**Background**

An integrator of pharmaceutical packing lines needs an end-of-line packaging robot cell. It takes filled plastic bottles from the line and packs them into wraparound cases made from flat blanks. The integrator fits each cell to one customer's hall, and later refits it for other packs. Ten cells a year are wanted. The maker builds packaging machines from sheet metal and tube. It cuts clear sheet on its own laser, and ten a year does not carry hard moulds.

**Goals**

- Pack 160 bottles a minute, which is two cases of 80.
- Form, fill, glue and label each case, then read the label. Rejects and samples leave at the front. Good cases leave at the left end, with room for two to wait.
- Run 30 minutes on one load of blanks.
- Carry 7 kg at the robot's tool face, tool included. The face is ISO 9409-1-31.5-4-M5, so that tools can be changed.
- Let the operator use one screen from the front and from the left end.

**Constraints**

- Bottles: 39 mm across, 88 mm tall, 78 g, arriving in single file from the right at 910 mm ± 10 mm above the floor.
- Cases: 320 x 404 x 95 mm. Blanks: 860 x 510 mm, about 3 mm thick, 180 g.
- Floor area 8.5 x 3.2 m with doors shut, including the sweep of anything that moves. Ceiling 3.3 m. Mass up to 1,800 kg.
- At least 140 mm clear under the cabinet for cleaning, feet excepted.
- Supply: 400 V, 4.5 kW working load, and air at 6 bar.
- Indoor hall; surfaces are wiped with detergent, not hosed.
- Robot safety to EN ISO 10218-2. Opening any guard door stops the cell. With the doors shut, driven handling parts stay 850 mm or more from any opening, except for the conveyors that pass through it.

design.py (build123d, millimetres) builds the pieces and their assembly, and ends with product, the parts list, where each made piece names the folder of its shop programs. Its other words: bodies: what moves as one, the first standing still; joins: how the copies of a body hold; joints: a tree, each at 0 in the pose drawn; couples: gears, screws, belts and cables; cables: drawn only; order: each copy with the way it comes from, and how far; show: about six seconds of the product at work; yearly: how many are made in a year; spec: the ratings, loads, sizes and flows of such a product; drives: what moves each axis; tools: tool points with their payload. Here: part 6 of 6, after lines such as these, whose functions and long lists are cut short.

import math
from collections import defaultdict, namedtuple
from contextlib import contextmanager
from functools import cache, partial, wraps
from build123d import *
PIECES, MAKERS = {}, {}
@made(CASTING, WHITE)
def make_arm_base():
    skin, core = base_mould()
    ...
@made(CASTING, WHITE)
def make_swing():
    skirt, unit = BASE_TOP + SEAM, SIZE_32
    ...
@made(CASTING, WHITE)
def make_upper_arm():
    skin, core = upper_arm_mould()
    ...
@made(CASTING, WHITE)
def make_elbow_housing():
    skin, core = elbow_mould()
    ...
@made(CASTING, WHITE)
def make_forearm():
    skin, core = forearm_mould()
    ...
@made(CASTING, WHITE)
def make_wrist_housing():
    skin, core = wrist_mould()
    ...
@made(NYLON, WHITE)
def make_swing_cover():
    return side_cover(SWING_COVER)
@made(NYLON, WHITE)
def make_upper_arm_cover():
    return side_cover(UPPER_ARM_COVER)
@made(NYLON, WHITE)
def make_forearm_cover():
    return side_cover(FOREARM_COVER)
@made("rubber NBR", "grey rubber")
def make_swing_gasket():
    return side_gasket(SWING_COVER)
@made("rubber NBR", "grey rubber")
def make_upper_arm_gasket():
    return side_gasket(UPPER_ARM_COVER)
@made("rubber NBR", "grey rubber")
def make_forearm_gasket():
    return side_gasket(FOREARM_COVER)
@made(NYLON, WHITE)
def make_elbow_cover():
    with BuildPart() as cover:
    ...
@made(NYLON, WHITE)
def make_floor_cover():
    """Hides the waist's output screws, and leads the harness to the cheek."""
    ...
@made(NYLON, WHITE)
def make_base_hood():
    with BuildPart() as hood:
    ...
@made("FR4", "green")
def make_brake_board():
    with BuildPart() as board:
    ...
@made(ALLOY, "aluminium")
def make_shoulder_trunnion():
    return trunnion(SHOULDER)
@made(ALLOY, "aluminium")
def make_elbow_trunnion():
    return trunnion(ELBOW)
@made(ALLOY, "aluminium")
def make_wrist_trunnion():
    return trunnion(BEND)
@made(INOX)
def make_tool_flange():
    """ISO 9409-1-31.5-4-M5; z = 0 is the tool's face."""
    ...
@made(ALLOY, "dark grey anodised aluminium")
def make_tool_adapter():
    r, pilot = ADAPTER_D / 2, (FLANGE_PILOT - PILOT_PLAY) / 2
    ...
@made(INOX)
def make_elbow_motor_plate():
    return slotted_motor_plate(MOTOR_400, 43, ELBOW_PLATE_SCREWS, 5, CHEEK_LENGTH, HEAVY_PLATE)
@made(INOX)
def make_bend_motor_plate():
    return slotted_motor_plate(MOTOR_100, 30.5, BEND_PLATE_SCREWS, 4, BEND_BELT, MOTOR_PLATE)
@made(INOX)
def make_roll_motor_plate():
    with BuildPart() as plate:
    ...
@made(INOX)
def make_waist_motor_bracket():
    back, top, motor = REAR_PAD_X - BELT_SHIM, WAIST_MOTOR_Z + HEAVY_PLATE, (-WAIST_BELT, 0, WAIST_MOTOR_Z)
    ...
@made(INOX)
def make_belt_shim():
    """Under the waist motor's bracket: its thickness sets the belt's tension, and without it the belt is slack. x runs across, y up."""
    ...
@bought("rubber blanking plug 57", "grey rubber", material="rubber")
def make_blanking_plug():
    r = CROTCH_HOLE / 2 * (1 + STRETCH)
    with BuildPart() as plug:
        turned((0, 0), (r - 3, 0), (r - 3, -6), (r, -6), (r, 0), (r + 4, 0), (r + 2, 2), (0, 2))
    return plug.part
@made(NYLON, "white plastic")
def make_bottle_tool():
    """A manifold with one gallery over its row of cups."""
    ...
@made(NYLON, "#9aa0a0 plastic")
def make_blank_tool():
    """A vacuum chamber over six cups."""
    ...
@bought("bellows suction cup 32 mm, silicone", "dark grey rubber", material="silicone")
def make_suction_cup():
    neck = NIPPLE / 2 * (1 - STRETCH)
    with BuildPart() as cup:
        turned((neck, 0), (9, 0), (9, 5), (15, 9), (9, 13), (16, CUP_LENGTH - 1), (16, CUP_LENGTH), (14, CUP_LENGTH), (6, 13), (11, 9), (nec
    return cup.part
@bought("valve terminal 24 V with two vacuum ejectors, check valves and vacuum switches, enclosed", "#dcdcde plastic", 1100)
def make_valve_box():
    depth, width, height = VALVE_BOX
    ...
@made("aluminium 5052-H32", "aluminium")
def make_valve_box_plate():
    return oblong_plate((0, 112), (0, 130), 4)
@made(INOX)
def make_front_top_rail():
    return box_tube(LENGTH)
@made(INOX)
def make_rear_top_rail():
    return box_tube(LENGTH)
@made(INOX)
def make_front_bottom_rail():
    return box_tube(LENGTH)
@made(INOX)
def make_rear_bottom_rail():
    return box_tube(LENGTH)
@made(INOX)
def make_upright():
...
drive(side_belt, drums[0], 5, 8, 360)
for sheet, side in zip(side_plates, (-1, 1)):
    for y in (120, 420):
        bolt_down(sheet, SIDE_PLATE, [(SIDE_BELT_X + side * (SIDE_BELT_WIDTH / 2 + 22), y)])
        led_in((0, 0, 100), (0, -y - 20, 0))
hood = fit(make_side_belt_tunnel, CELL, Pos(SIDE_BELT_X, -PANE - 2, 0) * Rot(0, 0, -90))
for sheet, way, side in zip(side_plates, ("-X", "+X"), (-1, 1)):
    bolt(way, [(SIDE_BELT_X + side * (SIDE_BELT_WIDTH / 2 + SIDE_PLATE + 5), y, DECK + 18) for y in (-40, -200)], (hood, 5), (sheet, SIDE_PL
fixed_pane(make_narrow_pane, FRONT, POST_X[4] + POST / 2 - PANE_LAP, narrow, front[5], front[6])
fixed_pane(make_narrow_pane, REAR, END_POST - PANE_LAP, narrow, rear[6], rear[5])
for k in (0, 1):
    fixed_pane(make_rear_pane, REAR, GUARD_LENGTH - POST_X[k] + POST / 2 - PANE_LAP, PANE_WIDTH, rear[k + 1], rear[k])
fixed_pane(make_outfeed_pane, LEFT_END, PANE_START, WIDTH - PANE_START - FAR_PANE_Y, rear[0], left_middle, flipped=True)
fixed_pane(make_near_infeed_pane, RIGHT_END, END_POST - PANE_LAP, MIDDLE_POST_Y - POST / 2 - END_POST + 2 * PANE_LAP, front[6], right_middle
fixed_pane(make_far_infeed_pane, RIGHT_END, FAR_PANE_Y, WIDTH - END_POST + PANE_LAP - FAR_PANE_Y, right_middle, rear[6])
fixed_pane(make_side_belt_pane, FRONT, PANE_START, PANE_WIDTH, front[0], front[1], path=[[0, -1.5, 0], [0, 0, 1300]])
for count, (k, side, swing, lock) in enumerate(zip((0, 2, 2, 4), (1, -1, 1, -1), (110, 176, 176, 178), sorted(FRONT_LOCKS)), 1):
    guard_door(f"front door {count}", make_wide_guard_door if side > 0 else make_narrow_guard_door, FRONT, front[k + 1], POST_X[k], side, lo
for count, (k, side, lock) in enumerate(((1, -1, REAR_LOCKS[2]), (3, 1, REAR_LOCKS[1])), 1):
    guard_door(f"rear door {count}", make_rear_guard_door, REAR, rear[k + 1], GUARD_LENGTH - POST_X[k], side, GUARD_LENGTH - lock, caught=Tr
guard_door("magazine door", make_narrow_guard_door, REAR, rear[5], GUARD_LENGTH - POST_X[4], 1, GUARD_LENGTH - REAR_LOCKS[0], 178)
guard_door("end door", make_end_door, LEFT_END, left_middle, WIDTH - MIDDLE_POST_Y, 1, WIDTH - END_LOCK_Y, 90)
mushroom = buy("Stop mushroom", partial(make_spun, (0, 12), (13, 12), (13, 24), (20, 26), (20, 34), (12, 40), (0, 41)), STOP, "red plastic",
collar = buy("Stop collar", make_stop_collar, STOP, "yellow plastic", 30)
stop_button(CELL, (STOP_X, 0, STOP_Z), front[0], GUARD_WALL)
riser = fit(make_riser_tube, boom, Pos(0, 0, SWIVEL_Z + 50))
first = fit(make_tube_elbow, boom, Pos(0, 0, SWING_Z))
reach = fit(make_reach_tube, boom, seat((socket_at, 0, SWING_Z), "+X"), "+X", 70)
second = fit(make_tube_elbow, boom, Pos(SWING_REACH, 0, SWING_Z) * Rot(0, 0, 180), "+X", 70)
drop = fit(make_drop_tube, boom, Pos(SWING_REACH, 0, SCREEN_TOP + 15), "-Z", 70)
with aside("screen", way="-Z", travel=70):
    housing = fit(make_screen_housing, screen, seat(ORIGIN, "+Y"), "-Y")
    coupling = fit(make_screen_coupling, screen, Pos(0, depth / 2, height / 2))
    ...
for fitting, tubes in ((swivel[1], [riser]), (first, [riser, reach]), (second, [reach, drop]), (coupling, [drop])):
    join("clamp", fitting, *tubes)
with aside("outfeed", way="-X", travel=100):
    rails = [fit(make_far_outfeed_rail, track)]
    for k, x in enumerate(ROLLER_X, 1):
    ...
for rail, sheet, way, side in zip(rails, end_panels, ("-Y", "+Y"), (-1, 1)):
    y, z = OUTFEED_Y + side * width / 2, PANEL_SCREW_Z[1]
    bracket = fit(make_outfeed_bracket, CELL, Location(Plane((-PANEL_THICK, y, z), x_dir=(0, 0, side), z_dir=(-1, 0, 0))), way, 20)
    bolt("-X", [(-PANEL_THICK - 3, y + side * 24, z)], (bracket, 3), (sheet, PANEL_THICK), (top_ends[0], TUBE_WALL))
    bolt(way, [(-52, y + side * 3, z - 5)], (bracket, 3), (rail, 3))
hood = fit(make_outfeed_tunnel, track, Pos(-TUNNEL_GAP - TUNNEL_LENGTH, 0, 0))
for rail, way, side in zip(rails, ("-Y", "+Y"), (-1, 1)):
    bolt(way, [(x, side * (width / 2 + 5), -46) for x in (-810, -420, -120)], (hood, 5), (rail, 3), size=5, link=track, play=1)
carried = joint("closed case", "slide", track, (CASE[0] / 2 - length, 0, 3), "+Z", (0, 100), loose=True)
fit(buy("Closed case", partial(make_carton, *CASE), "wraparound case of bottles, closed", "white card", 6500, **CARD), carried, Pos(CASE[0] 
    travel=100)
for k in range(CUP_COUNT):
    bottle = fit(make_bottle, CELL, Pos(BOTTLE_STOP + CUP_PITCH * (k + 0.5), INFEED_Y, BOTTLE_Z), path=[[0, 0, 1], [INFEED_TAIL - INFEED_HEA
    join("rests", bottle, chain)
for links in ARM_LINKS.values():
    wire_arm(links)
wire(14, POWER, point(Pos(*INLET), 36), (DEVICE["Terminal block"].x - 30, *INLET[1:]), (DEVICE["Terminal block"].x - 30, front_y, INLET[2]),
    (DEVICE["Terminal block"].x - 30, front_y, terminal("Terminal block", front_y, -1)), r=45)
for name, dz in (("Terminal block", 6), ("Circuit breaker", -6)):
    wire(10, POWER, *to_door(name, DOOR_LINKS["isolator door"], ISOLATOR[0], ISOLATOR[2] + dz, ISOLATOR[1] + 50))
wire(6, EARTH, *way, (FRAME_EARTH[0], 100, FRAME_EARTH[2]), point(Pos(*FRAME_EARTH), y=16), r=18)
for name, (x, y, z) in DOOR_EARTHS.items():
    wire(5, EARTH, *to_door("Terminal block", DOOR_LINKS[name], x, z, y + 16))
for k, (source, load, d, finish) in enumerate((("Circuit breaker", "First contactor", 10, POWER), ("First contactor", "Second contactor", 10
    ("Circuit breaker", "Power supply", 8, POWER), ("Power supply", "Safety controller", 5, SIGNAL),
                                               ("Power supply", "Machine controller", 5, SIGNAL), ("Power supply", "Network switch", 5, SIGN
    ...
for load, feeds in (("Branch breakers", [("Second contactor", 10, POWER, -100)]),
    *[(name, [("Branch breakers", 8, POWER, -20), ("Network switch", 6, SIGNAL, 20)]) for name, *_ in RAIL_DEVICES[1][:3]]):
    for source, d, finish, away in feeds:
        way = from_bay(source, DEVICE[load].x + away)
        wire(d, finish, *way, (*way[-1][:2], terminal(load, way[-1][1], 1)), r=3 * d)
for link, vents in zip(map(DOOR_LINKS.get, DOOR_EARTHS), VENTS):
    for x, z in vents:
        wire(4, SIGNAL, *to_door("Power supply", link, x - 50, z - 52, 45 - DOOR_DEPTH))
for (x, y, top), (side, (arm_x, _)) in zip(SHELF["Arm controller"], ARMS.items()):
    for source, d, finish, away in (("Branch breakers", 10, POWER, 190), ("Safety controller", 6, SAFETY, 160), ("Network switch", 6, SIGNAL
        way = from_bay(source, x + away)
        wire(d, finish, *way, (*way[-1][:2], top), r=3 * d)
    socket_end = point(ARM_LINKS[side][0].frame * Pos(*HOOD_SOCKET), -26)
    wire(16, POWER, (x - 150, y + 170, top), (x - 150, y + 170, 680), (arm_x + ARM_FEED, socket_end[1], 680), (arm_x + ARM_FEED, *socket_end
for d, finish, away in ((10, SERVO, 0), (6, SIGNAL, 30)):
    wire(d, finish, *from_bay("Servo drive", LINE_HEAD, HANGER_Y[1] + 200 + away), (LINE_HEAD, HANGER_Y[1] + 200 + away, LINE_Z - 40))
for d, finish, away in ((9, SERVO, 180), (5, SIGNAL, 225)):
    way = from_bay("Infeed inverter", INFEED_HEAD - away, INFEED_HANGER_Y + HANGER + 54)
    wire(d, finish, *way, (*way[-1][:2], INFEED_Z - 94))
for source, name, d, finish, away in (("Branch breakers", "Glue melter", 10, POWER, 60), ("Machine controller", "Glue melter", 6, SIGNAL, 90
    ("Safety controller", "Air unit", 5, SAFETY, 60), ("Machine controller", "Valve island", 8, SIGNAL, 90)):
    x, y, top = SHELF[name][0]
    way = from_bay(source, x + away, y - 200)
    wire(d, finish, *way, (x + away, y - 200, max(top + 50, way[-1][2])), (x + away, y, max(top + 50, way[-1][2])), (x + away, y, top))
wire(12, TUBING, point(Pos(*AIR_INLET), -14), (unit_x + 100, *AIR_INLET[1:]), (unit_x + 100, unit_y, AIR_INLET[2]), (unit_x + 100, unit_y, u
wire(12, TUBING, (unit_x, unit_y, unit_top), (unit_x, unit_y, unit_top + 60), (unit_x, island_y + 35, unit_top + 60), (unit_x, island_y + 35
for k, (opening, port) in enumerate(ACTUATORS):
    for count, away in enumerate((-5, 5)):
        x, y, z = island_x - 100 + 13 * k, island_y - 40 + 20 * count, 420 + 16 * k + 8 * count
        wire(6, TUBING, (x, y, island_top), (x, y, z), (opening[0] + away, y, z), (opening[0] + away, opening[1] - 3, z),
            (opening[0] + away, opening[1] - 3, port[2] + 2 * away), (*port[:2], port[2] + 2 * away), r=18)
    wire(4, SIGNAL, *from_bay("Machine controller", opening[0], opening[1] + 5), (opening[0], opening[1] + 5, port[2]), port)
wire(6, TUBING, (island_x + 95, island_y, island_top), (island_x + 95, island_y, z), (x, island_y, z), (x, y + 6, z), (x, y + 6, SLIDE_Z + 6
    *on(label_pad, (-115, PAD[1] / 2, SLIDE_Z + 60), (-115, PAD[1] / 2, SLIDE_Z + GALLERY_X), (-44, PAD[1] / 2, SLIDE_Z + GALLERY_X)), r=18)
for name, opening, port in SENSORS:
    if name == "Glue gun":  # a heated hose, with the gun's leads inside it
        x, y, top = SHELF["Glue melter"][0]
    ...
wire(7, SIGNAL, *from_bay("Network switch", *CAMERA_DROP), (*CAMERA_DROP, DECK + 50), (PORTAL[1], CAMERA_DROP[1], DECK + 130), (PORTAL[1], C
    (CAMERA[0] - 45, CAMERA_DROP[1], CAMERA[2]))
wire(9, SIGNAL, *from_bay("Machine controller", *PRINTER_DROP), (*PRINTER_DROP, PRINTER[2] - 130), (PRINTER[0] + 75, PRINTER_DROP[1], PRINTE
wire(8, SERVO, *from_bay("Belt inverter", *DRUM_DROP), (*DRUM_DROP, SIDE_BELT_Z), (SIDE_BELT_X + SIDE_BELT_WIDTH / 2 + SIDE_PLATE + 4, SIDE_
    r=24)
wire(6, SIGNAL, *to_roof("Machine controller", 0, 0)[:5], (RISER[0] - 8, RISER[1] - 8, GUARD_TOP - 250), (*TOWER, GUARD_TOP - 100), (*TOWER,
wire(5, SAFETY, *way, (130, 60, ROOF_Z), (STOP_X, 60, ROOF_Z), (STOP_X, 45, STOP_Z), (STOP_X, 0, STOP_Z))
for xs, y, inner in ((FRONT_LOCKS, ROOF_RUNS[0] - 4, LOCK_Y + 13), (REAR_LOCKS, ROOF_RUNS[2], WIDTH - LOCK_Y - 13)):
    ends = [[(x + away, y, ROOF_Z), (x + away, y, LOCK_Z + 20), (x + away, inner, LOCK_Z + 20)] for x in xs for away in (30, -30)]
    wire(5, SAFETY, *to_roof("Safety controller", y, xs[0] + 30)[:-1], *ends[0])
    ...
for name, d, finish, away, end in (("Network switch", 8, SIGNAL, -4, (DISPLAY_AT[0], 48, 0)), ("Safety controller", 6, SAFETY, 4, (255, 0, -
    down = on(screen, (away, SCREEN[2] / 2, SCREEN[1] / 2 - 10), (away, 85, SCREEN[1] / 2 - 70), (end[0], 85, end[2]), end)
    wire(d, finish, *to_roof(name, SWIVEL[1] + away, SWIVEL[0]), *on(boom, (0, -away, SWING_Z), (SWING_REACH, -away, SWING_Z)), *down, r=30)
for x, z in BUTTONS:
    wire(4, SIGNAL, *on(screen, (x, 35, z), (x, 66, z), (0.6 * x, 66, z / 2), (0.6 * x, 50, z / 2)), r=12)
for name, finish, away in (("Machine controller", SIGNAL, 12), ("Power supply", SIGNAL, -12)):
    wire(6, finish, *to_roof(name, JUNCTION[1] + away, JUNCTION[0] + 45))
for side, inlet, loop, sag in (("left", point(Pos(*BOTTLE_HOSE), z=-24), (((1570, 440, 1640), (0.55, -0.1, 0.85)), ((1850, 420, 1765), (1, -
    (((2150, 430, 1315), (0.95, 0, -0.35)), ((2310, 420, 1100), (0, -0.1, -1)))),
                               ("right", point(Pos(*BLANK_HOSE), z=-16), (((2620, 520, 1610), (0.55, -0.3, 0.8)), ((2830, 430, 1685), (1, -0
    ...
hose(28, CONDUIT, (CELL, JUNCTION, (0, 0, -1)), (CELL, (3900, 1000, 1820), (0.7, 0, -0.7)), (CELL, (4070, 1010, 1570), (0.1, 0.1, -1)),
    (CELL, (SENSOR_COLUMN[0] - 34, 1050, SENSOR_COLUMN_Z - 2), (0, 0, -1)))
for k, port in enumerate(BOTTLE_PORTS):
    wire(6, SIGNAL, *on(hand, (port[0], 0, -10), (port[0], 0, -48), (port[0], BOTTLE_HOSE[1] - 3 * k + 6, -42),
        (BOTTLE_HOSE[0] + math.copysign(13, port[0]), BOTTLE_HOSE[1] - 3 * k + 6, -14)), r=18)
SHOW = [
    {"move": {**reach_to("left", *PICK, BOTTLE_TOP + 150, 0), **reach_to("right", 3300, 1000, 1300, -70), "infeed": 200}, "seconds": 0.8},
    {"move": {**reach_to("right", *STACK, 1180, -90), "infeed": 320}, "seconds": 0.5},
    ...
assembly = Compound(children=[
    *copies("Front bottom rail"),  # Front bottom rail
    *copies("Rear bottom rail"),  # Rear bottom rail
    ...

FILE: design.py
product = {
    "name": "End-of-line packaging robot cell",
    "yearly": 10,
    "pieces": {name: entry for name, entry in PIECES.items() if name in PLACES},
    "bodies": dict(BODIES),
    "joins": JOINS,
    "joints": JOINTS,
    "couples": COUPLES,
    "drives": DRIVES,
    "tools": TOOLS,
    # 400 V 25 A mains: gland, terminals, isolator, breaker; from there the 24 V supply, and through both contactors and the branch breakers the drives, arms and glue melter.
    # Earth: from the terminals to a stud on the frame and on each electrical door; each motor and unit has its own in its cable.
    # 24 V 20 A from the power supply's fused outputs: safety controller, machine controller, network switch, four fans, stack sensor.
    # Machine controller: valves, sensors, printer, tower and melter. The screen and the cameras take their 24 V with their network cable.
    # Arm controllers, 230 V 6 A each: six servo drives (9 A peak), six encoder inputs and a 24 V 2 A brake line, through the floor cable, the arm socket and one cable for each motor.
    # Brake board, 24 V 2 A: the brake line or the release button feeds all six brakes of an arm.
    # Servo drive, 3 A and 9 A peak: transfer motor and encoder. Inverters: infeed motor 0.7 A and drum motor 0.3 A, with their encoders.
    # Safety controller: two stop buttons and eight guard locks; it opens both contactors, stops the arm controllers and dumps the air.
    # Air, 6 bar: lockable inlet, air unit, then the valve island (five cylinders, two folders, the label pad's vacuum) and the valve box on each arm.
    "cables": CABLES,
    "order": ORDER,
    "show": SHOW,
    "spec": {"grams": 1500000, "volts": 400, "watts": 4500},
}
